**Background**

Households with hard floors and rugs want floors swept, vacuumed and mopped daily without tending the machine. We need a robot vacuum and mop with a docking station that empties it, refills it, and washes and dries its mop. We expect to sell 300,000 a year.

**Goals**

- Pass under furniture 110 mm off the floor and through 400 mm gaps, and find its way in the dark.
- Sweep into square corners, and mop up to the skirting on at least one side.
- Suction of 10 kPa; 30 minutes at full power; 0.25 m/s.
- Keep the wet mop 8 mm clear of the floor when crossing rugs.
- Cross bevelled sills of 8 mm, and drive off again if it grounds on something higher.
- Carry 0.15 litres of dirt, up to 0.3 kg, and 70 ml of water.
- The dock stores 1.5 litres of dust, 3 litres of clean water and 3 litres of dirty water.
- The owner empties, refills and clears hair without tools.

**Constraints**

- Robot: 5 kg at most.
- Dock with robot parked: 400 mm wide, 550 mm deep and 650 mm high at most, lid shut.
- Supply 230 V, 1,800 W at most, through a detachable cord with an IEC 60320 C13 connector.
- Household appliance safety to IEC 60335, with water, children and pets about.
- Factory cost of robot and dock together: 180 euros at most.
- The maker is a household appliance firm with a toolroom, press shop, moulding shop, paint line and assembly halls. Its suppliers cover castings, forgings, machining, sheet metal, textiles, rubber, foam, wire goods, glass, electronics, motors and batteries.

## Design

**Corners, skirtings and sills**

I start with the robot at its limit: 5 kg, or 49 N. My own estimate is 4.2 kg, or 41 N. A round body 350 mm across turns on the spot and leaves 50 mm in a 400 mm gap. The lid lies 80 mm up. Cameras alone would keep the top flat but fail in the dark, so a laser scanner stands in a turret 97 mm high, under the 110 mm limit.

A round body cannot fill a square corner. With a fixed side brush tucked inside the outline, the brush's centre is 101 mm from the corner, and bristles that long would fold. I put the brush on a 48 mm arm that swings out 62 degrees. Its centre then comes within 61 mm, and the tufts reach about 62.

For mopping, a dragged cloth is cheapest on the robot, but the dock would then need a moving scrubber. Two spinning pads of 132 mm scrub themselves on a fixed washboard, and the cost aim settles it. Tucked in, a pad reaches 134 mm from the centre line. The right one swings 34 degrees on a 75 mm radius and reaches 177 mm, 2 mm beyond the body.

A lifting motor for each pad would also cost money. Instead, each spin motor runs backward and the spindle's pin climbs a helical cam by 10 mm. Spring and weight, about 4.4 N, need 4.4 x 12.5 / 2π = 9 mN m before friction. A split ring holds the spindle back with an estimated 30.

**Keeping the wheels on the floor**

Each 72 mm wheel hangs on an arm 55.8 mm long that can drop 30 degrees, or 28 mm. Grounded on its belly (friction 0.3, tyres 0.8), a 5 kg robot needs 0.3 x 49 / (2 x 1.1) = 6.7 N at each tyre to drive on.

The tension spring has 36 coils of 0.9 mm wire, 7.5 mm across: 70,000 x 0.9⁴ / (8 x 6.6³ x 36) = 0.55 N/mm. Stretched 35 mm it pulls 19.4 N. With its lever straight above the pivot, leverage fades and the tyre gets only just over 6 N at full drop. Set 9 mm ahead, the lever passes over the top and leaves about 7.1 N, including the arm's weight. At the upper stop the tyre gets about 10 N. I estimate 14 N of load on each wheel while mopping, so the arms rest on their stops and fix the body's height.

The main roller sits between the wheels in a hood that trails on two arms and rides on runners. It can rise nearly 6 mm over a sill.

**Drives**

Hub motors would be quieter, but the cost aim favours brushed motors with moulded gears.

- Wheels: a 6 degree slope and carpet drag of 0.15 ask (5.1 + 7.4) / 2 x 0.036 = 0.23 N m each. The 5 W motor gives 11 mN m; three 13:49 stages make 53.5:1, so 0.59 before losses and 0.35 as rated. The wheel turns at 80 rpm, 0.30 m/s. Its load falls between two 685 bearings, almost over the inboard one.
- Roller: 3 N of drag at 20.5 mm is 0.06 N m. An 18 W motor through 10:1 is rated at 0.08 at 1,300 rpm.
- Side brush: tufts dragging 0.2 N each at 60 mm ask 0.04 N m; 2 W through 35:1 is rated at 0.05.
- Pads: 2/3 x 0.7 x 2.5 N x 0.066 = 0.08 N m. An 8 W motor, a two-start worm and a spur stage, 26:1 together, are rated at 0.16. Each output runs in two 6801 bearings.
- Swings: the pad's drag is 0.7 x 2.5 x 0.075 = 0.13 N m against 0.35 rated. Brush drag of 2 N on the arm is 0.1 against 0.2. Both pinions slip at 0.1 N m, so a knock does not strip teeth.

Fan, scanner and camera are bought complete.

**A dock that fits the depth**

The pads need a washboard and drain beneath them, about 35 mm off the floor. A level parking floor at that height, behind a 6 degree ramp, takes 333 mm of ramp plus 350 mm of robot, over the 550 allowed. So the robot parks on the slope itself, and the whole is 480 mm deep. Two tail rollers carry its rear up before the raised pads touch. The sprung wheels drop meanwhile and keep pushing.

Tanks beside the robot would be slots about 15 mm wide that nobody can rinse. They stand on top, with the dust bag below them and the bay at the bottom.

Dust leaves through a port in the belly, up a 28 mm bore to a 2 litre bag. A 650 W blower pulls it. A pump for dirty water would swallow hair, so an air pump evacuates the dirty tank instead; lifting water half a metre takes 5 kPa. The blower sits behind a bulkhead, the mains inlet and supply under a splash cover as well, and both heaters are closed into the base.

**Making 300,000**

At this volume nearly every shell is injection moulded, and the shapes follow: drafted walls, cored bosses, and few slides. Housings are ABS, flame-retardant where they enclose mains parts. The bumper is PC-ABS for knocks. The wheels' and mops' gear cases are glass-filled nylon, to hold centres; the roller's is ABS. Most gears are acetal, which runs on steel pins. The mop's worm wheel is nylon, moulded with its pinion and then hobbed; its worm is turned brass, which carries off heat. Two slides form the knob at the end of the side brush's shaft. Wheel axles are cold headed, contacts stamped, gaskets die cut, and plain plastic tubes sawn from extruded stock.

**Leads, assembly and service**

Most leads run from sockets along both side edges of the main board, with slack at each pivot; the scanner's and the buttons' have loops that let the top shell be lifted. Sockets of one pitch and number of ways share a pin-out, so a swapped lead does no harm. The robot's water hoses push into tapered sockets in its tank and deck.

Wheel arms, mop units, roller and brush arm are built aside and fitted to the chassis. Then come fan, tank, camera, board, bumper and top shell; battery and bottom cover close it from below. The dock builds upward from its base plate.

The owner pulls off the roller guard and tilts the roller out. Pads come off on magnets, the side brush pulls off the knob on its shaft, the bin lifts out, and the bag sits behind a magnetic panel. A plug under the dock clears a blocked duct.

**Check against the brief**

- Furniture and gaps: met, 97 mm and 350 mm. Darkness: the scanner brings its own light; navigation to be tested.
- Corner: to be tested. The tufts reach it by only about 1 mm, with the bumper against both walls; if they fall short, they must be longer. Skirting: only the right pad can reach it, and only if the robot runs within 2 mm of the wall. That isn't shown yet; if it strays further, the pad must swing out more.
- Suction: the fan is rated 12 kPa; at the floor, to be tested.
- Full power: the pack can feed it; the running time is to be tested. With the fan at 60 W, the other motors at rated output and 65% efficiency, and 9 W of electronics, 86 Wh / 140 W = 37 minutes. 140 W draws 9.7 A, and near empty, at 12 V, 140 / 12 = 11.7 A, where a pack for 8 A would fall 3.7 A short. So cells, protection, fuse, power switch, battery leads and their plug are chosen for 15 A, about a quarter more, as the efficiency is a guess. Three leads and three contacts for each pole carry 5 A each. The cells hold 3,000 mAh, because 30 minutes take 140 x 0.5 = 70 Wh, and cells of 2,600 would hold only 75.
- Speed: met, 0.30 m/s against 0.25.
- Mop over rugs: 9 mm above a hard floor, but less where the wheels sink into pile; to be tested. If they sink more than 1 mm, the cams must lift higher.
- Sills: belly clearance is 10 mm, but only 8 under the dust port; the 24 mm caster must climb too, and the side brush's hub stands only 2.6 mm up and the tail rollers 4 mm; to be tested. First the path of each over the bevel has to be worked out, and whatever strikes it raised. Driving off forward: 7.1 N against 6.7 with assumed frictions is a thin margin, to which the tyre's pull adds by pressing the arm down; to be tested. Backward: missed. The tyre's pull, 64 mm below the pivot, then lifts the arm, and at full drop leaves 7.1 x 48 / (48 + 0.8 x 64) = 3.4 N.
- Robot's dirt and water: met, about 0.19 litres against 0.15, and 80 ml against 70. The bin stands on two ribs, on which 0.3 kg presses with 3 / (2 x 1.8 x 38) = 0.02 N/mm²; lifted by its lid, it hangs on two hooks that bite 0.7 mm, which must be tested.
- Dock: met, 2 litres of dust, 4.0 of clean water, and 3.3 of dirty water before the float valve, against 1.5, 3 and 3.
- No tools: met for bin, bag, tanks, pads and main roller. A screw would keep the owner from the side brush, so its TPU hub snaps over a knob: a hole of 3.4 mm stretches over 4.0, by 18%. At about 25 N/mm² its 1 mm floor squeezes the knob with 25 x 0.18 / 1.5 x 12.6 = 38 N. Over the knob's 45 degree shoulder, with an assumed friction of 0.3, that takes a pull of 38 x 1.3 / 0.7 = 71 N, which should be within a hand's strength; the grip has to be tested. Missed for the caster, whose clip lies inside the body. Its stem must snap into its boss and its wheel into its fork, so that both pull off by hand. The shape and bite of these two snaps have to be worked out, so that they also hold when the caster drops off a sill, and their grip has to be tested.
- Robot's mass: met by estimate, 4.2 kg against 5.
- Dock's size: met, 350 x 480 x 575 mm within 400 x 550 x 650; the cord's plug needs some of the spare depth.
- Supply: met, through a C14 inlet that takes the cord's C13 connector. Blower, both heaters and the 20 V supply would take 650 + 1,000 + 100 + 60 = 1,810 W together, before the supply's own losses. So the dock's controller locks the blower out while the water heater is on, which leaves 1,000 + 100 + 60 = 1,160 W; emptying then waits for washing.
- IEC 60335: to be tested, also with spilt water, and with children and pets at the brushes and the dock.
- Cost: not costed; the parts and their assembly have to be priced against the 180 euros before release. Brushed motors, a fixed washboard and lifting by the spin motors serve it.

Three weak spots stay open. The wheel springs are held to 10 N at the tyre, because a robot that came out near 3 kg would just lift off its arms' stops while mopping; at 5 kg that leaves little for driving off, and too little backward, so arms and springs must be redrawn together. The turret cap's mould shuts at only 0.8 degrees beside its posts and wants a hardened insert. The dirty tank's flat walls see up to 15 kPa of vacuum, which must be tested; their stress and bulge have to be worked out first, and ribs added if they are too great.

**Hair behind a clip**

The model below still has the caster's clip and pressed axle in place of the two snaps. They hold up its release, and so do the wheel arms and springs, because the brief is missed with them.

design.py (build123d, millimetres) builds the pieces and their assembly, and ends with product, the parts list, where each made piece names the folder of its shop programs. Its other words: bodies: what moves as one, the first standing still; joins: how the copies of a body hold; joints: a tree, each at 0 in the pose drawn; stops: copies that meet at the end of a range; couples: gears, screws, belts and cables; followers: pushed along until they touch; springs: their two ends; cables: drawn only; order: each copy with the way it comes from, and how far; show: about six seconds of the product at work; bends: pressed aside as the other moves; yearly: how many are made in a year; spec: the ratings, loads, sizes and flows of such a product; drives: what moves each axis; tools: tool points with their payload. Part 1 of 6:

FILE: design.py
"""Robot vacuum and mop, parked in the dock that empties it and washes its pads."""

import math
from functools import cache
from itertools import groupby

from build123d import *


def sin(a):
    return math.sin(math.radians(a))


def cos(a):
    return math.cos(math.radians(a))


def tan(a):
    return math.tan(math.radians(a))


def polar(r, angle, about=(0, 0)):
    return (about[0] + r * cos(angle), about[1] + r * sin(angle))


def both(*points):
    """The points on the robot's left (+x), then their mirror images on its right."""
    return [(side * x, y) for side in (1, -1) for x, y in points]


# ---------------------------------------------------------------- sizes
# Robot sizes run from the floor between the wheels: x to its left, y to the rear, z up.
DRAFT, LONG_DRAFT, FINE_DRAFT, WALL = 1, 0.6, 0.55, 2
SHUT_DRAFT = 3.5  # beside windows, where the mould's halves shut on each other
GATE_SINK, RELIEF_D = 0.6, 10  # room for the vestige of a gate
CORNER = WALL / 2  # radius inside a corner of two walls; outside it has one wall more
PILOT, CLEAR, SMALL_PILOT, SMALL_CLEAR = 2.3, 3.2, 1.7, 2.5  # holes for 2.9 and 2.2 tapping screws
STUD_H, FOOT_H = 7.5, 9.8  # modules stand with hollow feet over studs
TIGHT, PIN_TIGHT = 0.08, 0.05  # interference of bearings, bushes and knurls, and of solid pins, in plastics
LEAD_IN = 0.3  # chamfer at the mouth of seats and bores

# Body
BODY_R, REAR_R, LID_R = 175, 173.5, 167.5
BELLY, DECK_UNDER, DECK, SHELL_UNDER, SHELL_TOP, LID_TOP, TURRET_TOP = 10, 25, 27.5, 76, 78, 80, 97
DECK_R, SKIRT_Z, SKIRT_TOP, SKIRT_Y, SKIRT_WALL = 166, 19, SHELL_TOP - 1.5, 5, 2.2
SHELL_GATE, TANK_GATE, DECK_REAR = (-111, 32), (128, 68), 170.2  # the chassis is gated on a flat at its rear
CAP_GATE = 1  # depth of the gate at the foot of the turret's collar, under the lid's edge
TURRET, TURRET_R, COLLAR_R, TURRET_EYE = (0, -63), 33, 40, 89
TURRET_POSTS, CAP_SCREW_R = (270, 30, 150), 36.6
SCANNER_SCREWS, SCANNER_EAR = [polar(44, a, TURRET) for a in (45, 135, 225, 315)], 68
BUTTON_PAD, BUTTON_SIZE, BUTTON_PITCH, BUTTON_BOARD_Z = (0, -125), (19, 38), 20, 68.4
BUTTON_SCREWS = both((17, BUTTON_PAD[1]))
BUMPER_PILLARS, BODY_PILLARS, PILLAR_TOP = both((38, -149), (154, -8)), both((85, -80), (45, 152)), 73
COVER_PEGS, LID_PEGS, COVER_MAGNETS, LID_MAGNETS = both((128, -85)), both((138, -48)), both((76, -128)), both((85, 128), (46, -18))
TOP_MAGNETS, MAGNET_SEAT, SIDE_WALLS = LID_MAGNETS + COVER_MAGNETS, 6.1, ((-17, 8), (172, 193))
BELLY_SCREWS, BELLY_BOSS = both((36, -112), (34, -38), (155, 12)) + [(95, -108)], 16.5
CONTACT_X, CONTACT_Y, CONTACT_Z, CONTACT_SIZE, CONTACT_T, REFILL_Z = 14, 172.2, 52, (10, 16), 0.5, 36
VENT_X, VENT_Z, VENT_SIZE = (31, 51, 71, 91), range(35, 66, 5), (17, 2)
LINK_Z, LINK_SIZE, LINK_Y = 67.5, (38, 8), 169.5  # window of the infrared link to the dock

# Bumper
BUMPER_Z, BUMPER_TOP, BUMPER_WALL, BUMPER_TRAVEL, BUMPER_FLANGE, BUMPER_STEP = 15, 77.8, 2.4, 3.5, 70, 163.3
BUMPER_SHOULDER = BUMPER_TOP - 1.5
WINDOW_W, WINDOW_Z, WINDOW_H, WINDOW_CORNER = 148, 46, 44, 11
WINDOW_T, PANE_T = 3.9, 1.4
EYE_W, EYE_Z, EYE_H, LENS_Z = 55, 48, 31, 41
SIDE_WINDOW_ANGLE, SIDE_WINDOW_Z, SIDE_WINDOW = 197.2, 48, (17, 36)
NOTCH_ANGLES, NOTCH_TOP = (211, 241.5), 30
SPRING_X, SPRING_Y, SPRING_Z, SPRING_D, SPRING_L = 83, -135, 38, 6, 11.5
BUMP_SENSORS, BUMPER_SWAY = both((128, -88)), 3  # pushed right in, the bumper floats so far to either side

# Gears, 20 degree involutes; pinions are shifted out and their wheels in
SHIFT, PIN_D, PIN_SEAT, PIN_REST = 0.3, 2, 1.98, 2.04  # each pin is pushed into one half of its case, and is captive in the other
HEAVY, PINION, GEAR = 0.6, 13, 49  # module and teeth of the wheel gearboxes
LIGHT, LIGHT_PINION = 0.5, 15  # side brush
ROLLER_PINION, ROLLER_WHEEL, ROLLER_GEAR = 17, 63, 35
COARSE, ARM_SECTOR, SWING_IDLER, SWING_SECTOR = 0.8, 53, 36, 96
WORM_WHEEL, WORM_WHEEL_W, WORM_STARTS, WORM_D, WORM_L, WORM_BORE, MOP_PINION = 18, 5, 2, 7.2, 13, 2.05, 17
WORM_ANGLE = math.degrees(math.asin(WORM_STARTS * COARSE / WORM_D))  # lead angle of the worm, and helix of its wheel
WORM_MODULE = COARSE / cos(WORM_ANGLE)  # along the worm
WORM_PITCH, WORM_GAP, WORM_TIP, WORM_ROOT = math.pi * WORM_MODULE, 0.7, WORM_D / 2 + 0.7, WORM_D / 2 - 1
WORM_LEAD = WORM_STARTS * WORM_PITCH

# Bought motors: can diameter, can length, shaft diameter, shaft length, screw pitch, screw size
MOTOR_370, MOTOR_385 = (24.4, 30.8, 2, 10.5, 17, 3), (27.7, 38, 2.3, 11, 16, 2.5)
MICRO_SCREWS, MICRO_GRIP, MICRO_SINK, MOTOR_SOCKET = [(0, 4.5), (0, -4.5)], 1.2, 3.9, -8.5  # the sink is DIN 974's for M1.6
# Two disc springs squeeze each swing pinion between its collars with 70 N; it slips at 0.1 Nm when its arm is knocked
CLUTCH_Z, COLLAR_T, CLUTCH_W, CLUTCH_SHIM, DISC_SPRING_H = 4.1, 1.5, 3.6, 0.5, 0.44
CLUTCH_GAP, CLUTCH_D = CLUTCH_SHIM + 2 * DISC_SPRING_H, 9

# Drive wheels; an arm's own z runs outward from its motor face
WHEEL_D, WHEEL_W, TRACK, RIM_D, TREAD_BLOCKS = 72, 18, 230, 64, 18
AXLE_Z, AXLE_D, AXLE_NOSE, CASE_X, WHEEL_DROP = WHEEL_D / 2, 5, 4.5, 125, 30
WHEEL_STAGE = HEAVY * (PINION + GEAR) / 2
WHEEL_ARM = 3 * WHEEL_STAGE
CASE_R, CASE_DEPTH, GEAR_LEVEL, LEVEL_STEP = 18.3, 16.5, 2.5, 4.5
CASE_SCREWS = [(-11.8, 0), (2.5 * WHEEL_STAGE, 15.4), (2.5 * WHEEL_STAGE, -15.4)]
AXLE_BEARINGS, WHEEL_FACE = (-3, -13), TRACK / 2 - WHEEL_W / 2 - CASE_X
JOURNAL_D, TRUNNION_D, LEVER, LEVER_W = 28, 8, 27, 7
LEVER_AHEAD = 9  # the spring's lever stands ahead of the pivot, so that it keeps its leverage as the wheel drops
WELL_X, WELL_Y, WELL_TOP, FENDER_X, FENDER_R = (102.3, 148.6), (-74.3, 22.5), 57, 128, 39.5
WELL_FEET = [(111, -78.3), (137, 26.5), (152.6, -20)]
WHEEL_SPRING_X, WHEEL_SPRING_L, WHEEL_SPRING_D, SPRING_POST_W = CASE_X + CASE_DEPTH + WALL / 2, 77, 7.5, 3.5
DROP_SWITCH, DROP_CAM, SADDLE_X = (134.5, -WHEEL_ARM), (17.3, 18.4), (100.7, 150.3)

# Caster, and the two tail rollers that carry the rear onto the ramp
CASTER, CASTER_D, CASTER_W, CASTER_TRAIL, CASTER_ROOF, CASTER_BOSS = (0, -138), 24, 18, 7, 31, 42
FORK_TOP, STEM_D, STEM_TOP = 25.5, 4, 45
TAILS, TAIL_D, TAIL_W, TAIL_Z, TAIL_FORK = both((29, 164.5)), 10, 3.6, 9, (8.6, 6.2)

# Roller
ROLLER_Y, ROLLER_Z, ROLLER_D, ROLLER_X, CORE_D, VANES, VANE_TWIST = -3, 20, 41, (-79.5, 76), 18, 6, 18
HOOD_R, HOOD_X, HOOD_Z, HOOD_SPLIT = 21.5, (-84, 79), 8, 18
FLOAT_X, FLOAT_Y, FLOAT_D, FLOAT_ARM, FLOAT_RANGE, FLOAT_STOP = 75, -68, 4, (4, 6), (-2, 5), 26  # the hood trails on two arms, and rides on the floor
IDLE_BEARING_X, ROLLER_CASE_X, ROLLER_CASE_DEPTH, ROLLER_RISE = -90.7, 86, 11.5, 55
ROLLER_STAGES = (HEAVY * (PINION + ROLLER_GEAR) / 2, HEAVY * (ROLLER_PINION + ROLLER_WHEEL) / 2)
ROLLER_CASE_SCREWS = [(-13.8, 0), (33, 14.6), (33, -14.6), (48.5, 0)]
ROLLER_LUGS = [(-34, 13.5), (21, 13.5)]  # y and z from the roller's axis
THROAT, THROAT_TOP, THROAT_ROOF, GUARD_HOOKS, GUARD_HALF = (-28, 28, 0, 15.5), 44, 55, (-62, 62), 26.6
GUARD_HOOK_W = 8.9  # at its root
BOOT_WALL, BOOT_REACH, BOOT_FOLD, BOOT_SLOPE, BOOT_BOND = 0.8, 6.2, 3.2, 60, 2.2
DRIVE_SQUARE, DRIVE_PLAY = 5.8, 0.6  # the play lets the roller be tilted out

# Side brush and its arm
ARM_PIVOT, ARM_ANGLE, ARM_SWING = (-84, -116), 145, 62
BRUSH_STAGE = LIGHT * (LIGHT_PINION + GEAR) / 2
BRUSH_ARM = 3 * BRUSH_STAGE
ARM_BOTTOM, ARM_SPLIT, ARM_TOP, ARM_R, ARM_COLLAR = 10.2, 13, 24.5, (19, 18), 39
ARM_SCREWS, ARM_POST, ARM_POST_TOP = [(-13.5, 0), (40, 14.7), (40, -14.7)], (22, -35), 32
NOSE_TAB = (24, 3.4)  # the arm's lower half laps up into its nose
BRUSH_LEVEL, BRUSH_STEP = 22.3, 3.4
ARM_MOTOR = polar(COARSE * (PINION + ARM_SECTOR) / 2, 0, ARM_PIVOT)
TUFT_ANGLES, TUFT_ROOT, TUFT_Z, TUFT_L, TUFT_D, TUFT_GRIP = (-15, 105, 225), 36, 5, 28, 2.4, 7
TUFT_DROOP = 5.3  # free, the tips reach 1 mm under the floor, which bends them up

# Mops; a unit's own origin is on its spindle
MOP, PAD_D, PAD_T, DISC_D, MOP_LIFT, CAM_LEAD = (68, 104), 132, 5, 126, 10, 12.5
PAD_PILE, MOP_DOME, MOP_SPRING_D, MOP_WIRE, SEAL_Z = 1, 73, 7, 0.45, 23.9  # the floor lifts each pad by its pile against a spring
BRAKE_Z, BRAKE_D, GARTER_D = (27, 28.5, 29.3), 10.6, 1.4  # a split ring drags on each spindle with 30 mNm; the lift needs 15
MOP_ARM, MOP_ANGLE, MOP_SWING, LEFT_MOP_TURN = 75, 82.5, 34, 27
MOP_FLOOR, MOP_SPLIT, MOP_BEARINGS, CAM_PIN_Z, SPINDLE_D, SPINDLE_Z = 28, 44, (29.5, 46.5), 53.5, 8, (7, 56.5)
WORM_X, WORM_Y, MOP_MOTOR_Y = -(WORM_MODULE * WORM_WHEEL + WORM_D) / 2, -HEAVY * (MOP_PINION + GEAR) / 2, -30.3
WORM_START = -27
WORM_FIRST = WORM_Y - WORM_START - 3 * WORM_LEAD
MOP_PIN = (WORM_X, -math.sqrt(MOP_ARM**2 - WORM_X**2))
MOP_SCREWS, SECTOR_SCREW = [(0, 19.4), (6.6, -37), (-22, -21)], 22
SWING_PIVOT = polar(-MOP_ARM, MOP_ANGLE, (-MOP[0], MOP[1]))
RIGHT_MOP_TURN = MOP_ANGLE - math.degrees(math.atan2(-MOP_PIN[1], -MOP_PIN[0]))
SWING_LEVEL, SWING_PLATE, IDLER_WAY, PINION_WAY = 65, 61, 139, 175
IDLER = polar(COARSE * (SWING_SECTOR + SWING_IDLER) / 2, IDLER_WAY, SWING_PIVOT)
SWING_MOTOR = polar(COARSE * (SWING_IDLER + PINION) / 2, PINION_WAY, IDLER)
SWING_PILLARS = [(-131, 49.5), (-150, 55), (-141, 79)]

# Air, water and power
BIN_X, BIN_Y, BIN_STEP, BIN_Z, BIN_SHELF, FILTER_T = 52, (-5, 72), 25.5, (29.5, 74), 58.4, 10
BIN_LID_Z, BIN_LEDGE, BIN_CATCH = (75.1, 77.1), 1.2, 63
PORT, PORT_Z, PORT_SIZE, AIR_WINDOW, FILTER_W, FILTER_Z = (0, 43), 8, (51, 26), (-32, 32, 38, 67), 70, (35, 70)
FLAP_BARBS, FLAP_T = both((12, PORT[1] - 7.6)), 1.5
PORT_BORE = (PORT_SIZE[0] - 5, PORT_SIZE[1] - 5, 6.5)
FAN, FAN_D, FAN_Z, FAN_EYE, FAN_OUTLET = (0, 116), 66, (30.5, 54.5), 26, (6, 30)
DUCT_Y, DUCT_Z, DUCT_EARS = 73.8, FAN_Z[1] + 2, both((42, 110))
TANK_PLAN = [(113, 46), (160, 46), (147, 80), (127, 108), (99, 134), (62, 153), (55, 132), (92, 122), (97, 92)]
TANK_TOP, TANK_PILLARS, TANK_NIPPLES = 56, [(156, 37), (50, 123)], [(66, 140), (112, 100), (82, 134)]  # filling, suction, overflow
PUMP, DRIP_HOLES, HOSE_D = (-64, 141), [(42, 141), (-95, 135), (52, 143)], 3  # over the left pad, the right pad, and the overflow
BATTERY, BATTERY_SIZE, BATTERY_ROOF = (0, -68), (135, 38, 38), 51.5
BOARD_Z, BOARD_X, BOARD_Y, BOARD_SCREWS = 56, 62, (-143, -50), both((57, -138), (57, -98))
SOCKET_ROWS = (-130.5, -124, -117.5, -111, -104.5, -90.5, -83, -76.5)  # keyed sockets along both side edges, with their ways
# On each board, sockets of one pitch and number of ways have one pin-out, so that a swapped lead does no harm; those not listed have 2 mm
SOCKET_PITCH = {"battery": 3, "fan": 3} | dict.fromkeys(("roller", "contacts", "supply", "pins"), 2.5) | dict.fromkeys(("left sensors", "right sensors", "link", "speaker", "pump", "light"), 1.5)
LEFT_SOCKETS = (("left sensors", 6), ("speaker", 2), ("left wheel", 7), ("link", 5), ("contacts", 3), ("left mop", 5), ("roller", 2))
RIGHT_SOCKETS = (("right sensors", 6), ("arm", 6), ("brush", 2), ("right wheel", 7), ("swing", 6), ("right mop", 5), ("pump", 3), ("scanner", 4))
SOCKETS = {name: (s * (BOARD_X + 0.5 - (ways + 3) * max(SOCKET_PITCH.get(name, 2), 2) / 2), y, ways) for s, side in ((1, LEFT_SOCKETS), (-1, RIGHT_SOCKETS)) for (name, ways), y in zip(side, SOCKET_ROWS)}
SOCKETS |= {"camera": (28, -138, 4), "buttons": (-44, -138, 3)}
SOCKETS |= {"battery": (BOARD_X - 13, BATTERY[1] + 3, 7), "fan": (-48, BOARD_Y[1] - 9, 4)}  # these two lie flat, and open to the left and to the rear
BUTTON_SOCKET = (-16, -135)
CAMERA_Y, CAMERA_SCREWS, CAMERA_EAR = -167.5, both((13, -147)), 41
CLIFF_SENSORS = [(52, -145, 20), (152, -33, 90), (-52, -145, -20), (-152, -33, 90)]
WALL_SENSOR_R, CARPET_SENSOR, SPEAKER = 164, (62, -118), (106, -103)
PLUG_WAY, BATTERY_WAY = (8.2, 4.8), (9.5, 24)  # holes that pass a sensor's plug, and the battery's
ARM_SENSORS = [(*polar(ARM_POST[0], a, ARM_PIVOT), a) for a in (ARM_ANGLE + ARM_POST[1] - 22, ARM_ANGLE + ARM_POST[1] + ARM_SWING + 22)]  # see the post at its two ends
SWING_SENSORS, LIFT_SENSORS = [(-45.5, 97, 90), (-133, 94, 90)], [(41, 90, 90), (-85, 138, 90)]  # see the right mop's case in and out, and each disc when it is up
POSITION_SENSORS, SENSOR_PEGS = ARM_SENSORS + SWING_SENSORS + LIFT_SENSORS, 7

# Dock, in the room's frame
TILT, RAMP_Z = 6, 24  # the ramp's slope, and its height under the wheels
DOCK_W, DOCK_Y, DOCK_R, DOCK_WALL = 340, (30, 275), 62, 2.8
BAY_ROOF, TRIM_TOP, SEAM_Z, DOCK_TOP, RIBS = 148, 158.6, 297, 575, 22
PANEL_Y, LIGHT_Z, LIGHT_SIZE = 90, 549, (10, 2)
RAMP_Y, RAMP_R, RAMP_WALL, TRACKS, TOOTH_PITCH, TEETH = (-205, 11.7), 30, 3.2, (88, 148), 12.5, 14
CHOCK_ANGLE, GUIDE_H, GUIDE_Y, GUIDE_FLARE = 15.5, 7.5, (-60, -14, 8), 11.5  # chocks and guides that place the tyres
PLATE_T, BASE_Y, BAY_R, BAY_Y, CHEEK_Y, BASIN_R, BASIN_Z = 2.5, 12, 196, 178, 120, 68, 22
BASIN_Y, DOCK_PORT_Y = MOP[1] * cos(TILT), PORT[1] * cos(TILT) - PORT_Z * sin(TILT)
BASIN_REAR, BASIN_TOP = BASIN_Y + BASIN_R - 0.5, 44
BEACON_Z, BEACON_SIZE = 114, (44, 18)
BASE_GATE = (0, 225)
RAMP_PEGS, PLATE_SCREWS, FRAME_SCREWS = both((70, -6)), both((152, 32), (105, 135), (60, 62)), both((150, 162), (45, 240))
RISER, RISER_D, RISER_Z, DUCT_TOP, NECK, NECK_TOP, PLUG_D = (-85, 215), 32, (18.8, 210), 18.8, (43, 18, 5.5), 31.5, 24
HOSE_WAYS, MAINS_WAY, SPOUT, SPILL_SPOUT = both((135, 210)), (88, 228), (0, 50), (-60, 50)
SUMP, SUMP_SIZE, SUMP_Z, LEVEL_PROBE = (0, 154), (36, 25), 17, (10, 126)
DRY_X, DRY_Z, DRY_SIZE, MANIFOLD_Z, MANIFOLD_SIZE, DRYER_NOSE = 40, 33.5, (30, 7), 29.5, (116, 19, 16), (40, 16.5)
WATER_PUMP, FLOW_METER, WATER_HEATER, WATER_VALVE, DRYER = (-135, 205), (-108, 252), (0, 256), (78, 222), (0, 208)
UNIT_EARS = {WATER_PUMP: (0, 24), FLOW_METER: (18, 0), WATER_HEATER: (64, 0), WATER_VALVE: (28, 0), DRYER: (36, 0)}
FLOOR_TOP, TANK_DECK = BAY_ROOF + 3, SEAM_Z - 3
FRAME_PILLARS, SHELL_SCREWS, PANEL_MAGNETS = both((144, 80), (141, 234)), both((60, 304)), both((100, 288))
BOX_X, BOX_Y, BOX_Z, BOX_LUG = (-125, 80), (50, 160), (160, 282), 166
BOX_SCREWS, DOOR_GAP, DOOR_CATCH = [(BOX_X[0] - 6, 66), (BOX_X[1] + 6, 66)], 1.7, BOX_Y[0] + 12
BULKHEAD_Y, LEAD_SLOT, BAG_SENSOR = (96, 98.5), (99, 109, 27), (-65, 223.5)  # the slot is narrower than a finger
BLOWER, BLOWER_Y, BAG_INLET_Z, INLET = (10, 218), (161, 262), 245, (88, 180)
AIR_PUMP, MAINS_UNIT, DOCK_BOARD, DOCK_BOARD_SIZE = (116, 62), (145, 147), (109, 147), (44, 84)
DOCK_BOARD_SCREWS, SPLASH_FEET = [(91.5, 109.5), (126.5, 184.5)], [(113, 199), (63.5, 250)]
SPLASH_PLANS = [(84, 163, 100, 194), (68, 108, 166, 270.3)]  # over the board and the mains unit, and over the inlet
DOCK_SOCKETS = {
    "air pump": (100, 109, 2), "light": (108, 109, 2), "upper sensors": (121, 109, 6), "supply": (121, 117, 5),
    "water pump": (93, 185, 2), "valve": (102.5, 185, 3), "beacon": (114.5, 185, 4), "water sensors": (109, 177.5, 6), "pins": (125, 176.5, 2),
}
DOCK_TANKS, DOCK_TANK_SIZE, DOCK_TANK_Z = both((73, 151)), (128, 168), (309, 532)  # dirty, then clean
TANK_FLANGE, TANK_CATCH, TANK_LID_Z, TANK_MAGNETS = 2.2, 521, (534, 536.4), both((100, 180))
BAIL_Z, BAIL_R, BAIL_X, BAIL_W, BAIL_PIN, BAIL_REST, BAIL_SWING = 508, 94.5, (67, 70.5), 14, 8, 30, 171  # each tank is carried by a bail on its own trunnions
TANK_PORTS, PIPE_D, PIPE_Z, LIGHT_WAY = [(116, 206), (112, 86), (-116, 206)], 12, (299, 515), (90, 48)  # dirty water, air, clean water
DECK_DRAIN, VACUUM_SWITCH_Z = (-152, 186), 260
LEDGE_Z, RIM_Z, MOUTH, DOCK_LID, SCOOP_W = 560, (563, 574), (-146, 146, 55, 247), (-156, 156, 43, 253), 125
RIM_SCREWS = both((158.5, 120), (158.5, 190), (80, 41), (30, 264.5))
HINGE_X, HINGE_Y, HINGE_Z, HINGE_W, HINGE_D, HINGE_L, LID_OPEN = 70, 259, 569.1, 26, 3, 40, 100


# ---------------------------------------------------------------- outlines and features
def rect(x0, x1, y0, y1, r=0):
    with BuildSketch() as plan:
        with Locations(((x0 + x1) / 2, (y0 + y1) / 2)):
            RectangleRounded(x1 - x0, y1 - y0, r) if r else Rectangle(x1 - x0, y1 - y0)
    return plan.face()


def box(at, w, h, r=0):
    return rect(at[0] - w / 2, at[0] + w / 2, at[1] - h / 2, at[1] + h / 2, r)


def disc(d, at=(0, 0)):
    return Face(Wire([Edge.make_circle(d / 2, Plane((*at, 0)))]))


def discs(d, places):
    return [disc(d, at) for at in places]


def poly(points, r=0):
    with BuildSketch() as plan:
        Polygon(*points, align=None)
        if r:
            fillet(plan.vertices(), r)
    return plan.face()


def hexagon(across):
    return poly([polar(across / 2 / cos(30), 60 * k) for k in range(6)])


def wedge(r, start, end, about=(0, 0)):
    """A slice of a circle."""
    tip, a, mid, b = about, *(polar(r, t, about) for t in (start, (start + end) / 2, end))
    return Face(Wire([Edge.make_line(tip, a), Edge.make_three_point_arc(a, mid, b), Edge.make_line(b, tip)]))


def hull(*rounds):
    """The outline of a belt laid round circles (x, y, r)."""
    ring = [c for c, _ in groupby(max(rounds, key=lambda c: c[0] * cos(a / 4 + 0.1) + c[1] * sin(a / 4 + 0.1) + c[2]) for a in range(1440))]
    ring = ring[:-1] if ring[0] == ring[-1] else ring
    pairs = list(zip(ring, ring[1:] + ring[:1]))
    leans = [math.degrees(math.atan2(b[1] - a[1], b[0] - a[0]) - math.acos((a[2] - b[2]) / math.dist(a[:2], b[:2]))) for a, b in pairs]
    edges = []
    for (a, b), lean, onward in zip(pairs, leans, leans[1:] + leans[:1]):
        bend = (onward - lean) % 360
        edges.append(Edge.make_line(polar(a[2], lean, a), polar(b[2], lean, b)))
        edges.append(Edge.make_three_point_arc(*(polar(b[2], lean + bend * k / 2, b) for k in range(3))))
    return Face(Wire(edges))


def pill(at, w, h):
    """A slot with round ends that lies along its longer side."""
    r, dx, dy = min(w, h) / 2, max(w - h, 0) / 2, max(h - w, 0) / 2
    return hull((at[0] - dx, at[1] - dy, r), (at[0] + dx, at[1] + dy, r))


def arch(at, r, way, draft=1.2):
    """A round end whose flanks open by the draft toward +y (way 1) or -y (way -1)."""
    return hull((*at, r), (at[0], at[1] + 100 * way, r + 100 * sin(draft)))


def curved_slot(about, r, start, end, width):
    with BuildSketch() as plan:
        SlotArc(Edge.make_three_point_arc(*(polar(r, a, about) for a in (start, (start + end) / 2, end))), width)
    return plan.face()


def prism(outline, z0, z1, draft=None, at=Plane.XY):
    """The outline at z0, drawn out to z1 and narrowing by the draft. Walls to 3 mm go without."""
    height = abs(z1 - z0)
    draft = (DRAFT if height > 3.001 else 0) if draft is None else draft
    turn = Rot(0, 0, 0) if z1 > z0 else Rot(180, 0, 0)
    edges = (turn * outline).outer_wire().edges()
    if len(edges) == 1:
        r, foot = edges[0].radius, Plane(edges[0].arc_center)
        solid = Solid.make_cone(r, r - height * tan(draft), height, foot) if draft else Solid.make_cylinder(r, height, foot)
    elif draft:
        sheet = Face.make_rect(2000, 2000)  # so that the outline faces up
        solid = Solid.extrude_taper((sheet & (turn * outline)).face(), (0, 0, height), draft)
    else:
        solid = Solid.extrude(turn * outline, (0, 0, height))
    return at.location * Pos(0, 0, z0) * turn * solid


def pad(outlines, z0, z1, draft=None, at=Plane.XY, mode=Mode.ADD):
    add([prism(o, z0, z1, draft, at) for o in (outlines if isinstance(outlines, list) else [outlines])], mode=mode)


def pocket(outlines, z0, z1, draft=None, at=Plane.XY):
    """A cut whose mouth is the outline at z0."""
    pad(outlines, z0, z1, draft, at, Mode.SUBTRACT)


def cup(outline, z0, z1, r, draft=None, at=Plane.XY):
    """A prism whose far end has rounded edges."""
    solid = prism(outline, z0, z1, draft, at)
    return solid.fillet(r, solid.faces().sort_by(Axis(at.origin, at.z_dir), reverse=z1 < z0)[-1].edges()) if r else solid


def hollow(outline, z0, z1, r=CORNER, draft=None, at=Plane.XY):
    """A pocket whose floor meets its walls in a radius."""
    add(cup(outline, z0, z1, r, draft, at), mode=Mode.SUBTRACT)


def gate_reliefs(places, z, way):
    """Shallow pockets in a face that lies on a neighbour's gate."""
    pocket(discs(RELIEF_D, places), z, z + way * GATE_SINK, 45)


def inside_corners(shape, core=False):
    """The edges in which two walls meet in a notch; of a core, the edges that would leave one."""
    solid, sides, found = shape.solid(), {}, []
    for face in solid.faces():
        for edge in face.edges():
            sides.setdefault(edge, []).append(face)
    for edge, faces in sides.items():
        first, second = (face.normal_at(edge @ 0.5) for face in (faces[0], faces[-1]))
        if first.dot(second) < cos(30) and solid.is_inside(edge @ 0.5 + (first - second) * 0.05) != core:
            found.append(edge)
    return ShapeList(found)


def corners_at(shape, z, axis=Axis.Z):
    return inside_corners(shape).filter_by_position(axis, z - 0.1, z + 0.1)


def holes(d, places, z0, z1, at=Plane.XY):
    pocket(discs(d, places), z0, z1, 0, at)


def bores(d, places, z0, z1):
    """Deep holes, whose core pins need draft; d is their size at half depth."""
    pocket(discs(d + abs(z1 - z0) * tan(LONG_DRAFT), places), z0, z1, LONG_DRAFT)


def lead_in(d, places, z, way):
    """The chamfer at the mouth of holes that run up (way 1) or down (way -1) from z."""
    pocket(discs(d + 2 * LEAD_IN, places), z, z + way * LEAD_IN, 45)


def seats(d, places, z0, z1):
    """Holes with a lead-in at z0."""
    holes(d, places, z0, z1)
    lead_in(d, places, z0, math.copysign(1, z1 - z0))


def slotted_seat(d, play, at, z0, z1, draft=0):
    """The second seat of a pair: longer along x, so that it takes up the scatter of the pins' distance."""
    pocket(pill(at, d + play, d), z0, z1, draft)
    pocket(pill(at, d + play + 2 * LEAD_IN, d + 2 * LEAD_IN), z0, z0 + math.copysign(LEAD_IN, z1 - z0), 45)


def ring(profile, arc=360):
    """A profile of (radius, z) points revolved about z."""
    return Solid.revolve(Face(Wire.make_polygon([(r, 0, z) for r, z in profile])), arc, Axis.Z)


def turned(profile, at=Plane.XY, mode=Mode.ADD):
    add(at.location * ring(profile), mode=mode)


def rod(d, z0, z1, edge=0.3):
    """The profile of a pin with both ends chamfered."""
    r = d / 2
    return [(0, z0), (r - edge, z0), (r, z0 + edge), (r, z1 - edge), (r - edge, z1), (0, z1)]


def studs(places, z0, z1, d=6.6, pilot=PILOT):
    """Bosses for tapping screws, cored to the wall that they stand on."""
    pad(discs(d, places), z0, z1)
    bores(pilot, places, z1, z0 + math.copysign(0.5, z0 - z1))


def pillars(places, z0, z1, under, d=10):
    """Tall bosses, cored from below."""
    pad(discs(d, places), z0, z1, LONG_DRAFT)
    pocket(discs(d - 4, places), under, z1 - 11, LONG_DRAFT)
    bores(PILOT, places, z1, z1 - 8.7)


def feet(places, z0):
    pad(discs(10.8, places), z0, z0 + FOOT_H)


def foot_sockets(places, z0):
    pocket(discs(7.1, places), z0, z0 + STUD_H)
    holes(CLEAR, places, z0, z0 + FOOT_H)


def hose_sockets(places, z0, depth):
    """Tapered sockets, 4 high, that grip a pushed-in hose."""
    pad(discs(6.4, places), z0, z0 + 4)
    pocket(discs(HOSE_D - 0.15, places), z0 + 4, z0 - depth, FINE_DRAFT)


def hook_taper(front, top, catch, width):
    """A hook and its window narrow together, to the width at the catch."""
    lean = (top - catch) * tan(SHUT_DRAFT)
    return prism(rect(-width / 2 - lean, width / 2 + lean, front - lean, front + 20), top, catch - 10, SHUT_DRAFT)


def hook_window(edge, top, catch, bite, width):
    """The hole in a lid through which the mould reaches a hook's barb."""
    back = edge + 0.3 + (top - catch) * tan(FINE_DRAFT)
    return prism(rect(-width, width, edge - 10, back), top, catch, FINE_DRAFT) & hook_taper(edge - bite - 0.1, top, catch, width)


def lid_hook(edge, top, catch, bite, width):
    """Hangs from a lid's top, outside its edge at +y, and bites under a ledge; a finger pulls it off by its tail."""
    outside = edge + 2.2
    barb = poly([(edge - bite, top), (outside + 1, top), (outside + 1, catch - 9), (edge + 0.8, catch - 9), (edge + 0.3, catch - 5), (edge - bite, catch - 0.8)])
    stem = prism(rect(-width, width, edge - 5, outside), top, catch - 9, FINE_DRAFT) & prism(barb, -width, width, 0, SIDE) & hook_taper(edge - 10, top, catch, width)
    return stem + prism(rect(-width / 2 - 4, width / 2 + 4, edge - 4, outside, 1.5), top, top - WALL)


def flank(module, count, shift, play):
    """Points (radius, angle from the tooth's middle) up one flank of a tooth."""
    pitch = module * count / 2
    base, root, tip = pitch * cos(20), pitch - module * (1.25 - shift), pitch + module * (0.9 + shift)
    involute = lambda r: math.tan(math.acos(base / r)) - math.acos(base / r)
    half = lambda r: math.degrees((module * (math.pi / 2 + 2 * shift * tan(20)) - play) / (2 * pitch) + involute(pitch) - involute(r))
    low = max(base, root)
    points = [(r, half(r)) for r in (low, 0.6 * low + 0.4 * tip, tip)]
    return [(root, half(low))] + points if root < base - 0.2 else [(root, half(low))] + points[1:]


def teeth(module, count, shift=0, play=0.06, first=0, cut=None):
    """A spur gear's outline with a tooth at the angle first; with cut, a sector of so many teeth."""
    side, edges, corners = flank(module, count, shift, play), [], []
    for k in range(cut or count):
        for way in (-1, 1):
            run = [polar(r, first + 360 * k / count + way * a) for r, a in side]
            edges += [Edge.make_three_point_arc(*run[-3:])] + [Edge.make_line(*run[:2]) for _ in run[3:]]
            corners += [run[0], run[-1]][::-way]
    corners = corners[1:] + ([(0, 0), (0, 0)] if cut else []) + corners[:1]
    return Face(Wire(edges + [Edge.make_line(a, b) for a, b in zip(corners[::2], corners[1::2])]))


def meshing(count, tooth, other, way):
    """The angle of a tooth of the other gear, which lies toward way of a gear with a tooth at the given angle."""
    return way + 180 + (180 + (way - tooth) * count) / other


def dish(outer, inner, z0, z1):
    """A ring-shaped recess that keeps a gear's web and rim even."""
    turned([(inner / 2, z0), (outer / 2, z0), (outer / 2 - 0.3, z1), (inner / 2 + 0.3, z1)], mode=Mode.SUBTRACT)


def facing(angle, z=0):
    """An upright plane through the robot's middle that looks outward at the angle."""
    return Plane((0, 0, z), x_dir=(-sin(angle), cos(angle), 0), z_dir=(cos(angle), sin(angle), 0))


FRONT, REAR, SIDE = facing(270), facing(90), Plane.YZ  # seen from behind, REAR's x is the robot's -x
SLOPE = Plane(Location((0, 0, RAMP_Z), (TILT, 0, 0)))  # the ramp's face, on which the robot stands


def above_slope(drop=0):
    return prism(rect(-300, 300, -400, 400), -drop, 300, 0, SLOPE)


# ---------------------------------------------------------------- gears
def motor_pinion(module, count, width, bore):
    with BuildPart() as part:
        pad(teeth(module, count, SHIFT), 0, width, 0)
        seats(bore - TIGHT, [(0, 0)], 0, width)
    return part.part


def cluster_gear(module, wheel, pinion, wheel_w, width):
    with BuildPart() as part:
        pad(teeth(module, wheel, -SHIFT), 0, wheel_w, 0)
        dish(module * (wheel - 9), module * (pinion + 2), 0, wheel_w - 2)
        pad(teeth(module, pinion, SHIFT), wheel_w, width, 0)
        seats(PIN_D + 0.2, [(0, 0)], 0, width)
        lead_in(PIN_D + 0.2, [(0, 0)], width, -1)
    return part.part


def make_wheel_pinion():
    return motor_pinion(HEAVY, PINION, 4.6, MOTOR_370[2])


def make_wheel_cluster():
    return cluster_gear(HEAVY, GEAR, PINION, 4, 2 * LEVEL_STEP)


def make_axle_gear():
    with BuildPart() as part:
        pad(teeth(HEAVY, GEAR, -SHIFT), 0, LEVEL_STEP, 0)
        dish(24, 10, LEVEL_STEP, 2.2)
        seats(AXLE_D - TIGHT, [(0, 0)], 0, LEVEL_STEP)
    return part.part


def make_roller_pinion():
    return motor_pinion(HEAVY, ROLLER_PINION, 4.4, MOTOR_385[2])


def make_roller_cluster():
    return cluster_gear(HEAVY, ROLLER_WHEEL, PINION, 4, 8.6)


def make_roller_gear():
    """Runs in a 6801 bearing; its square cup takes the roller's plug."""
    seat, cup = (12 + TIGHT) / 2, DRIVE_SQUARE + DRIVE_PLAY
    with BuildPart() as part:
        pad(teeth(HEAVY, ROLLER_GEAR, -SHIFT), 2.5, 6.5, 0)
        turned([(0, -4.5), (5.6, -4.5), (5.9, -3), (seat, -3), (seat, 2), (7.2, 2), (7.2, 2.5), (0, 2.5)])
        pocket(box((0, 0), cup, cup, 1), -4.5, 1.5, FINE_DRAFT)
        pocket(disc(7), 6.5, 3.5)
    return part.part


def make_brush_pinion():
    return motor_pinion(LIGHT, LIGHT_PINION, 3.3, MOTOR_370[2])


def make_brush_cluster():
    return cluster_gear(LIGHT, GEAR, LIGHT_PINION, 3, 6.6)


def make_brush_gear():
    """The large gear over the brush, with its shaft, the square that turns the hub, and the knob over which the hub snaps."""
    top = BRUSH_LEVEL - 2 * BRUSH_STEP
    with BuildPart() as part:
        pad(teeth(LIGHT, GEAR, -SHIFT), top - 3, top, 0)
        dish(20, 9, top, top - 1)
        pad(disc(5.4), top, ARM_TOP - 0.4, FINE_DRAFT)
        pad(disc(6.9), top - 3, 8, 0)
        pad(box((0, 0), 4.8, 4.8, 0.5), 8, 5)
        turned([(0, 6), (1.65, 6), (1.65, 4), (2, 3.65), (2, 3.2), (1.4, 2.6), (0, 2.6)])
        pocket(disc(2.4), ARM_TOP - 0.4, 7, FINE_DRAFT)
    return part.part


def make_swing_pinion():
    with BuildPart() as part:
        pad(teeth(COARSE, PINION, SHIFT, 0.08), 0, CLUTCH_W, 0)
        seats(3.15, [(0, 0)], 0, CLUTCH_W)
    return part.part


def make_clutch_collar():
    """Pressed onto the micro gear motor's 3 mm shaft."""
    with BuildPart() as part:
        pad(disc(8), 0, COLLAR_T)
        holes(2.94, [(0, 0)], 0, COLLAR_T)
    return part.part


def make_swing_idler():
    with BuildPart() as part:
        pad(teeth(COARSE, SWING_IDLER, -SHIFT, 0.08), 0, 3.5, 0)
        dish(22, 9, 3.5, 2)
        seats(4.85, [(0, 0)], 0, 3.5)
    return part.part


SECTOR_TEETH = 13
SECTOR_FIRST = IDLER_WAY - (SECTOR_TEETH - 2) * 360 / SWING_SECTOR


def make_swing_sector():
    lug = polar(SECTOR_SCREW, 90 + RIGHT_MOP_TURN)
    with BuildPart() as part:
        pad(teeth(COARSE, SWING_SECTOR, SHIFT, 0.08, SECTOR_FIRST, SECTOR_TEETH), 0, 3.5, 0)
        pad(hull((0, 0, 5.5), (*lug, 4.5), (*polar(24, IDLER_WAY), 4)), 0, 3.5, 0)
        seats(4.2, [(0, 0)], 0, 3.5)
        holes(SMALL_CLEAR, [lug], 0, 3.5)
        holes(9, [polar(26, IDLER_WAY - 18)], 0, 3.5)
    return part.part


def make_worm():
    """Two starts, right-handed; a gap faces +x where the wheel meets it. It runs in grease."""
    tip, root, gap = WORM_TIP, WORM_ROOT, WORM_GAP
    wide = gap / 2 + (tip + 0.2 - root) * tan(20)
    section = Face(Wire.make_polygon([(root, 0, -gap / 2), (tip + 0.2, 0, -wide), (tip + 0.2, 0, wide), (root, 0, gap / 2)]))
    turn = Solid.sweep(section, Wire([Edge.make_helix(WORM_LEAD, WORM_LEAD, WORM_D / 2)]), is_frenet=True)
    with BuildPart() as part:
        add(Rot(0, 0, 90) * ring(rod(2 * tip, 0, WORM_L, 0.5)))
        for k in range(10):
            add(Pos(0, 0, WORM_FIRST + k * WORM_PITCH) * turn, mode=Mode.SUBTRACT)
        holes(WORM_BORE, [(0, 0)], 0, WORM_L)
    return part.part


WORM_WHEEL_Z = (MOP_SPLIT - WORM_WHEEL_W / 2, MOP_SPLIT + WORM_WHEEL_W / 2)


def worm_wheel_blank():
    """The spur pinion is moulded; the helical teeth are hobbed into the rim above it."""
    low, high = WORM_WHEEL_Z
    with BuildPart() as part:
        pad(teeth(HEAVY, MOP_PINION, SHIFT), 34.8, low, 0)
        pad(disc(WORM_MODULE * (WORM_WHEEL + 1.8)), low, high, 0)
        seats(PIN_D + 0.2, [(0, 0)], 34.8, high)
    return part.part


def make_worm_wheel():
    low, high = WORM_WHEEL_Z
    twist = math.degrees(WORM_WHEEL_W * tan(WORM_ANGLE) / (WORM_MODULE * WORM_WHEEL / 2))
    with BuildPart() as part:
        add(worm_wheel_blank())
        pocket(disc(20), low, high, 0)
        add(Solid.extrude_linear_with_rotation(Pos(0, 0, low) * teeth(WORM_MODULE, WORM_WHEEL, 0, 0.04, -twist / 2), (0, 0, low), (0, 0, WORM_WHEEL_W), twist))
        holes(PIN_D + 0.2, [(0, 0)], low, high)
    return part.part


CAM_TURN = 360 * MOP_LIFT / CAM_LEAD


@cache
def make_left_mop_sleeve():
    """Output gear and lifting cam. Forward, the cam's tooth drives the spindle's pin; backward, the pin climbs the ramp."""
    low, high = MOP_BEARINGS
    top, ramp_z, seat = CAM_PIN_Z + MOP_LIFT + 1.5, CAM_PIN_Z - 1.15, (12 + TIGHT) / 2
    inner, outer = (Edge.make_helix(CAM_LEAD, MOP_LIFT, r, center=(0, 0, ramp_z)) for r in (3.5, 7))
    with BuildPart() as part:
        turned([(0, low + GATE_SINK), (5.75, low + GATE_SINK), (seat, low + 2.4), (seat, low + 5), (7.2, low + 5), (7.2, 39.5), (7.1, high), (seat, high), (seat, high + 2.2), (5.9, high + 3.2), (5.72, top), (0, top)])  # its gated end lies sunk in the bearing
        pad(teeth(HEAVY, GEAR, -SHIFT), 35, 39.5, 0)
        dish(25, 14.6, 39.5, 37.3)
        pocket(disc(SPINDLE_D + 0.9), low, top, FINE_DRAFT)
        add(Solid.extrude(Face.make_surface_from_curves(inner, outer), (0, 0, 20)), mode=Mode.SUBTRACT)
        for angle, z, way in ((0, ramp_z, -1), (CAM_TURN, ramp_z + MOP_LIFT, 1)):  # the pin's two rests
            pocket(poly([(3, 0), (7, 0), (7, 1.02 * way), (3, 1.02 * way)]), z, top + 1, 0, Plane(Rot(0, 0, angle)))
    return part.part

def make_right_mop_sleeve():
    with BuildPart() as part:
        add(make_left_mop_sleeve())
        mirror(about=Plane.XZ, mode=Mode.REPLACE)
    return part.part


# ---------------------------------------------------------------- drive wheels
def wheel_case_plan(inset=0):
    return hull((0, 0, 15.4 - inset), (WHEEL_STAGE, 0, CASE_R - inset), (WHEEL_ARM, 0, CASE_R - inset))


WHEEL_PINS = [(WHEEL_STAGE, 0), (2 * WHEEL_STAGE, 0)]


def motor_screws(motor, at=(0, 0)):
    return [(at[0], at[1] + way * motor[4] / 2) for way in (1, -1)]


def make_wheel_case():
    """The swinging arm. The motor lies in its journal, and the axle in two 685 bearings."""
    axle, journal = [(WHEEL_ARM, 0)], WELL_X[0] + WALL + 0.7 - CASE_X
    with BuildPart() as part:
        pad(wheel_case_plan(), CASE_DEPTH, 0)
        hollow(wheel_case_plan(WALL), CASE_DEPTH, WALL)
        pad(disc(29.8), 0, journal, LONG_DRAFT)
        pad(disc(JOURNAL_D), journal, -26, FINE_DRAFT)
        hollow(disc(MOTOR_370[0] + 0.65), -26, 0, 0.5, FINE_DRAFT)
        pad(discs(15.4, axle), 0, AXLE_BEARINGS[1])
        bores(9, axle, WALL, AXLE_BEARINGS[1])
        lead_in(MOTOR_370[0] + 0.65, [(0, 0)], -26, 1)
        seats(11 - TIGHT, axle, AXLE_BEARINGS[0] + 5, AXLE_BEARINGS[0])
        seats(11 - TIGHT, axle, AXLE_BEARINGS[1], AXLE_BEARINGS[1] + 5)
        pad(discs(4.8, CASE_SCREWS), WALL, CASE_DEPTH, FINE_DRAFT)
        bores(SMALL_PILOT, CASE_SCREWS, CASE_DEPTH, 5)
        for level, at in enumerate(WHEEL_PINS):
            top = GEAR_LEVEL + level * LEVEL_STEP - 0.2
            pad(disc(5.6, at), WALL, top)
            seats(PIN_SEAT, [at], top, 1)
        holes(6.6, [(0, 0)], 0, WALL)
        holes(3.2, motor_screws(MOTOR_370), 0, WALL)
    return part.part


def wheel_cover(up):
    """Closes the gearbox, and carries the outer trunnion, the spring's lever and the cam that trips the drop switch."""
    face, (low, high) = CASE_DEPTH + WALL, DROP_CAM
    at = lambda r, angle: polar(r, up * angle)
    with BuildSketch() as cam:
        with BuildLine():
            ThreePointArc(at(low, 84), at(low, 98), at(low, 112))
            Line(at(low, 112), at(high, 122))
            ThreePointArc(at(high, 122), at(high, 125), at(high, 128))
            Line(at(high, 128), at(16, 128))
            ThreePointArc(at(16, 128), at(16, 106), at(16, 84))
            Line(at(16, 84), at(low, 84))
        make_face()
    with BuildPart() as part:
        pad(cam.face(), CASE_DEPTH, DROP_SWITCH[0] - CASE_X - 1, 0)
        pad(wedge(high + 0.1, up * 83, up * 129), CASE_DEPTH, face)
        pad(wheel_case_plan(), CASE_DEPTH, face)
        pad(hull((-LEVER_AHEAD, up * 6, LEVER_W / 2), (-LEVER_AHEAD, up * (LEVER + 1), LEVER_W / 2)), CASE_DEPTH, face)
        pad(disc(12), face, WELL_X[1] - WALL - 0.6 - CASE_X)
        pad(disc(TRUNNION_D), face, 26.6, FINE_DRAFT)
        pocket(disc(4.2), CASE_DEPTH, 24.6)
        pad(discs(5.6, WHEEL_PINS), face, face + 1.8)
        for level, place in enumerate(WHEEL_PINS, 2):
            end = GEAR_LEVEL + level * LEVEL_STEP + 0.2
            pad(disc(5.6, place), CASE_DEPTH, end)
            seats(PIN_REST, [place], end, face + 0.7)
        holes(SMALL_CLEAR, CASE_SCREWS + [(-LEVER_AHEAD, up * LEVER)], CASE_DEPTH, face)
    return part.part


def make_left_wheel_cover():
    return wheel_cover(1)


def make_right_wheel_cover():
    return wheel_cover(-1)


AXLE_COLLAR, AXLE_END = GEAR_LEVEL + 2 * LEVEL_STEP, GEAR_LEVEL + 3 * LEVEL_STEP
AXLE_STEP = AXLE_BEARINGS[1] + 0.3
AXLE_PROFILE = [(0, WHEEL_FACE), (AXLE_NOSE / 2 - 0.3, WHEEL_FACE), (AXLE_NOSE / 2, WHEEL_FACE + 0.5), (AXLE_NOSE / 2, AXLE_BEARINGS[1]), (2.5, AXLE_STEP), (2.5, WALL),
                (3.1, WALL), (3.1, AXLE_COLLAR), (2.5, AXLE_COLLAR), (2.5, AXLE_END - 0.5), (2.2, AXLE_END), (0, AXLE_END)]


def make_wheel_axle():
    """Both ends are knurled, for the hub and the gear; the hub's end is stepped down, so that its knurl passes the bearings."""
    with BuildPart() as part:
        turned(AXLE_PROFILE)
    return part.part


@cache
def make_wheel_hub():
    r, boss = RIM_D / 2, AXLE_BEARINGS[1] - WHEEL_FACE
    with BuildPart() as part:
        turned([(0, 0), (r - 0.2, 0), (r, WHEEL_W), (r - 1.9, WHEEL_W), (r - 2.3, 2.4), (5.2, 2.4), (5, boss - 0.6), (3.3, boss - 0.6), (3.3, boss), (0, boss)])
        fillet(corners_at(part.part, 2.4), CORNER)
        for k in range(6):
            pad(rect(9.5, r - 1.5, -0.8, 0.8), 2.4, 12, 0.6, Plane(Rot(0, 0, 60 * k)))
        seats(AXLE_NOSE - PIN_TIGHT, [(0, 0)], boss, 0)
    return part.part


def make_tyre():
    r, rim, mid = WHEEL_D / 2, RIM_D / 2, WHEEL_W / 2
    with BuildPart() as part:
        turned([(rim - 0.2, 0), (r - 1, 0), (r - 0.2, 1), (r, mid), (r - 0.2, WHEEL_W - 1), (r - 1, WHEEL_W), (rim, WHEEL_W)])
        for z, stagger in ((0, 0), (WHEEL_W, 0.5)):
            add([prism(rect(r - 1.7, r + 2, -2.4, 2.4), z, mid, 1.5, Plane(Rot(0, 0, 360 * (k + stagger + 0.25) / TREAD_BLOCKS))) for k in range(TREAD_BLOCKS)], mode=Mode.SUBTRACT)
    return part.part


def wheel_well_body(inset):
    """The gearbox's low hood and the wheel's fender as one."""
    (x0, x1), (y0, y1) = WELL_X, WELL_Y
    edge = CORNER + WALL - inset
    hood = cup(rect(x0 + inset, x1 - inset, y0 + inset, y1 - inset, 4.5 - inset), DECK, WELL_TOP - inset, edge)
    slab = prism(rect(x0 + inset, FENDER_X - inset, -60, 60), DECK, SHELL_UNDER + 1)
    fender = (slab & prism(arch((0, AXLE_Z), FENDER_R - inset, -1), x0 - 5, x1, 0, SIDE)).solid()
    cheeks = fender.faces().sort_by(Axis.X)
    body = (hood + fender.fillet(edge, [rim for rim in cheeks[0].edges() + cheeks[-1].edges() if rim.center().Z > DECK + 1])).solid()
    return body if inset else body.fillet(CORNER, inside_corners(body))


def well_arches():
    """They hold the arm's journal and trunnion down in the chassis's saddles."""
    ends = ((JOURNAL_D, WELL_X[0] + 5, WELL_X[0] - 40), (TRUNNION_D, WELL_X[1] - 5, WELL_X[1] + 40))
    return [prism(arch((-WHEEL_ARM, AXLE_Z), d / 2 + 0.15, -1, SHUT_DRAFT), inner, outer, 0, SIDE) for d, inner, outer in ends]


WHEEL_SPRING_Y, WHEEL_SPRING_Z = LEVER_W / 2 - LEVER_AHEAD - WHEEL_ARM, AXLE_Z + LEVER


@cache
def make_left_wheel_housing():
    hook = WHEEL_SPRING_Y + WHEEL_SPRING_L
    stop = (LEVER_W / 2 - LEVER_AHEAD + (WELL_TOP - AXLE_Z) * sin(WHEEL_DROP)) / cos(WHEEL_DROP) - WHEEL_ARM
    with BuildPart() as part:
        add(wheel_well_body(0))
        feet(WELL_FEET, DECK)
        add(wheel_well_body(WALL), mode=Mode.SUBTRACT)
        foot_sockets(WELL_FEET, DECK)
        add(well_arches(), mode=Mode.SUBTRACT)
        pad(rect(138, 141.5, -12, -2), WELL_TOP - WALL, AXLE_Z + CASE_R)  # the arm's upper stop
        pocket(rect(WHEEL_SPRING_X - 2, WHEEL_SPRING_X + 2, -WHEEL_ARM - LEVER_AHEAD - 5, stop), WELL_TOP, WELL_TOP - WALL)  # its rear end is the lower stop
        pad(rect(WHEEL_SPRING_X - SPRING_POST_W / 2, WHEEL_SPRING_X + SPRING_POST_W / 2, hook - 0.1, hook + 5.5), WELL_TOP - 1.5, WHEEL_SPRING_Z + 5)
        pocket(poly([(hook + 2.5, WHEEL_SPRING_Z), (hook + 7, WHEEL_SPRING_Z - 0.1), (hook + 7, 70), (hook + 2.3, 70)]), WHEEL_SPRING_X - 2, WHEEL_SPRING_X + 2, 0, SIDE)
        holes(2.1, [(DROP_SWITCH[0], DROP_SWITCH[1] + y) for y in (-4.5, 4.5)], WELL_TOP, WELL_TOP - WALL)
        holes(3.5, [DROP_SWITCH], WELL_TOP, WELL_TOP - WALL)
    return part.part


def make_right_wheel_housing():
    with BuildPart() as part:
        add(make_left_wheel_housing())
        mirror(about=Plane.YZ, mode=Mode.REPLACE)
    return part.part


def coil(outer, wire, length):
    with BuildPart() as part:
        turned([(outer / 2 - wire, 0), (outer / 2, 0), (outer / 2, length), (outer / 2 - wire, length)])
    return part.part


WHEEL_WIRE, BUMPER_WIRE, MOP_SPRING_L = 0.9, 0.5, MOP_DOME - SPINDLE_Z[1]


def make_wheel_spring():
    return coil(WHEEL_SPRING_D, WHEEL_WIRE, WHEEL_SPRING_L)


def make_bumper_spring():
    return coil(SPRING_D, BUMPER_WIRE, SPRING_L)


def make_mop_spring():
    return coil(MOP_SPRING_D, MOP_WIRE, MOP_SPRING_L)


# ---------------------------------------------------------------- caster
FORK_HALF = CASTER_W / 2 + 3.4


def fork_bores():
    return [prism(disc(3 - PIN_TIGHT, (CASTER_TRAIL, CASTER_D / 2)), way * (CASTER_W / 2 - 1), way * 60, 0, SIDE) for way in (1, -1)]


def make_caster_fork():
    with BuildPart() as part:
        for way in (1, -1):
            pad(box((way * (FORK_HALF - 1.6), CASTER_TRAIL - 1), 3.2, 18), FORK_TOP, 6, LONG_DRAFT)
        pad(hull((CASTER_TRAIL, CASTER_D / 2, 4.5), (CASTER_TRAIL - 2, 30, 9)), -20, 20, 0, SIDE, Mode.INTERSECT)
        pad(disc(40), FORK_TOP, FORK_TOP + 2.5)
        pad(disc(9.5), FORK_TOP + 2.5, CASTER_ROOF - 0.05)
        seats(STEM_D - TIGHT, [(0, 0)], FORK_TOP, CASTER_ROOF)
        add(fork_bores(), mode=Mode.SUBTRACT)
    return part.part


def make_caster_wheel():
    r, w = CASTER_D / 2, CASTER_W / 2
    with BuildPart() as part:
        with BuildSketch(Plane.XZ):
            with BuildLine():
                ThreePointArc((r - 2.2, -w), (r, 0), (r - 2.2, w))
                Polyline((r - 2.2, w), (r - 3.8, w), (r - 4, 1.2), (3.8, 1.2), (3.6, w), (1.7, w), (1.6, 0), (1.7, -w), (3.6, -w), (3.8, -1.2), (r - 4, -1.2), (r - 3.8, -w), (r - 2.2, -w))
            make_face()
        revolve(axis=Axis.Z)
    return part.part


STEM_GROOVE = (3.2, CASTER_BOSS + 0.2, CASTER_BOSS + 0.85)  # for a DIN 6799 clip
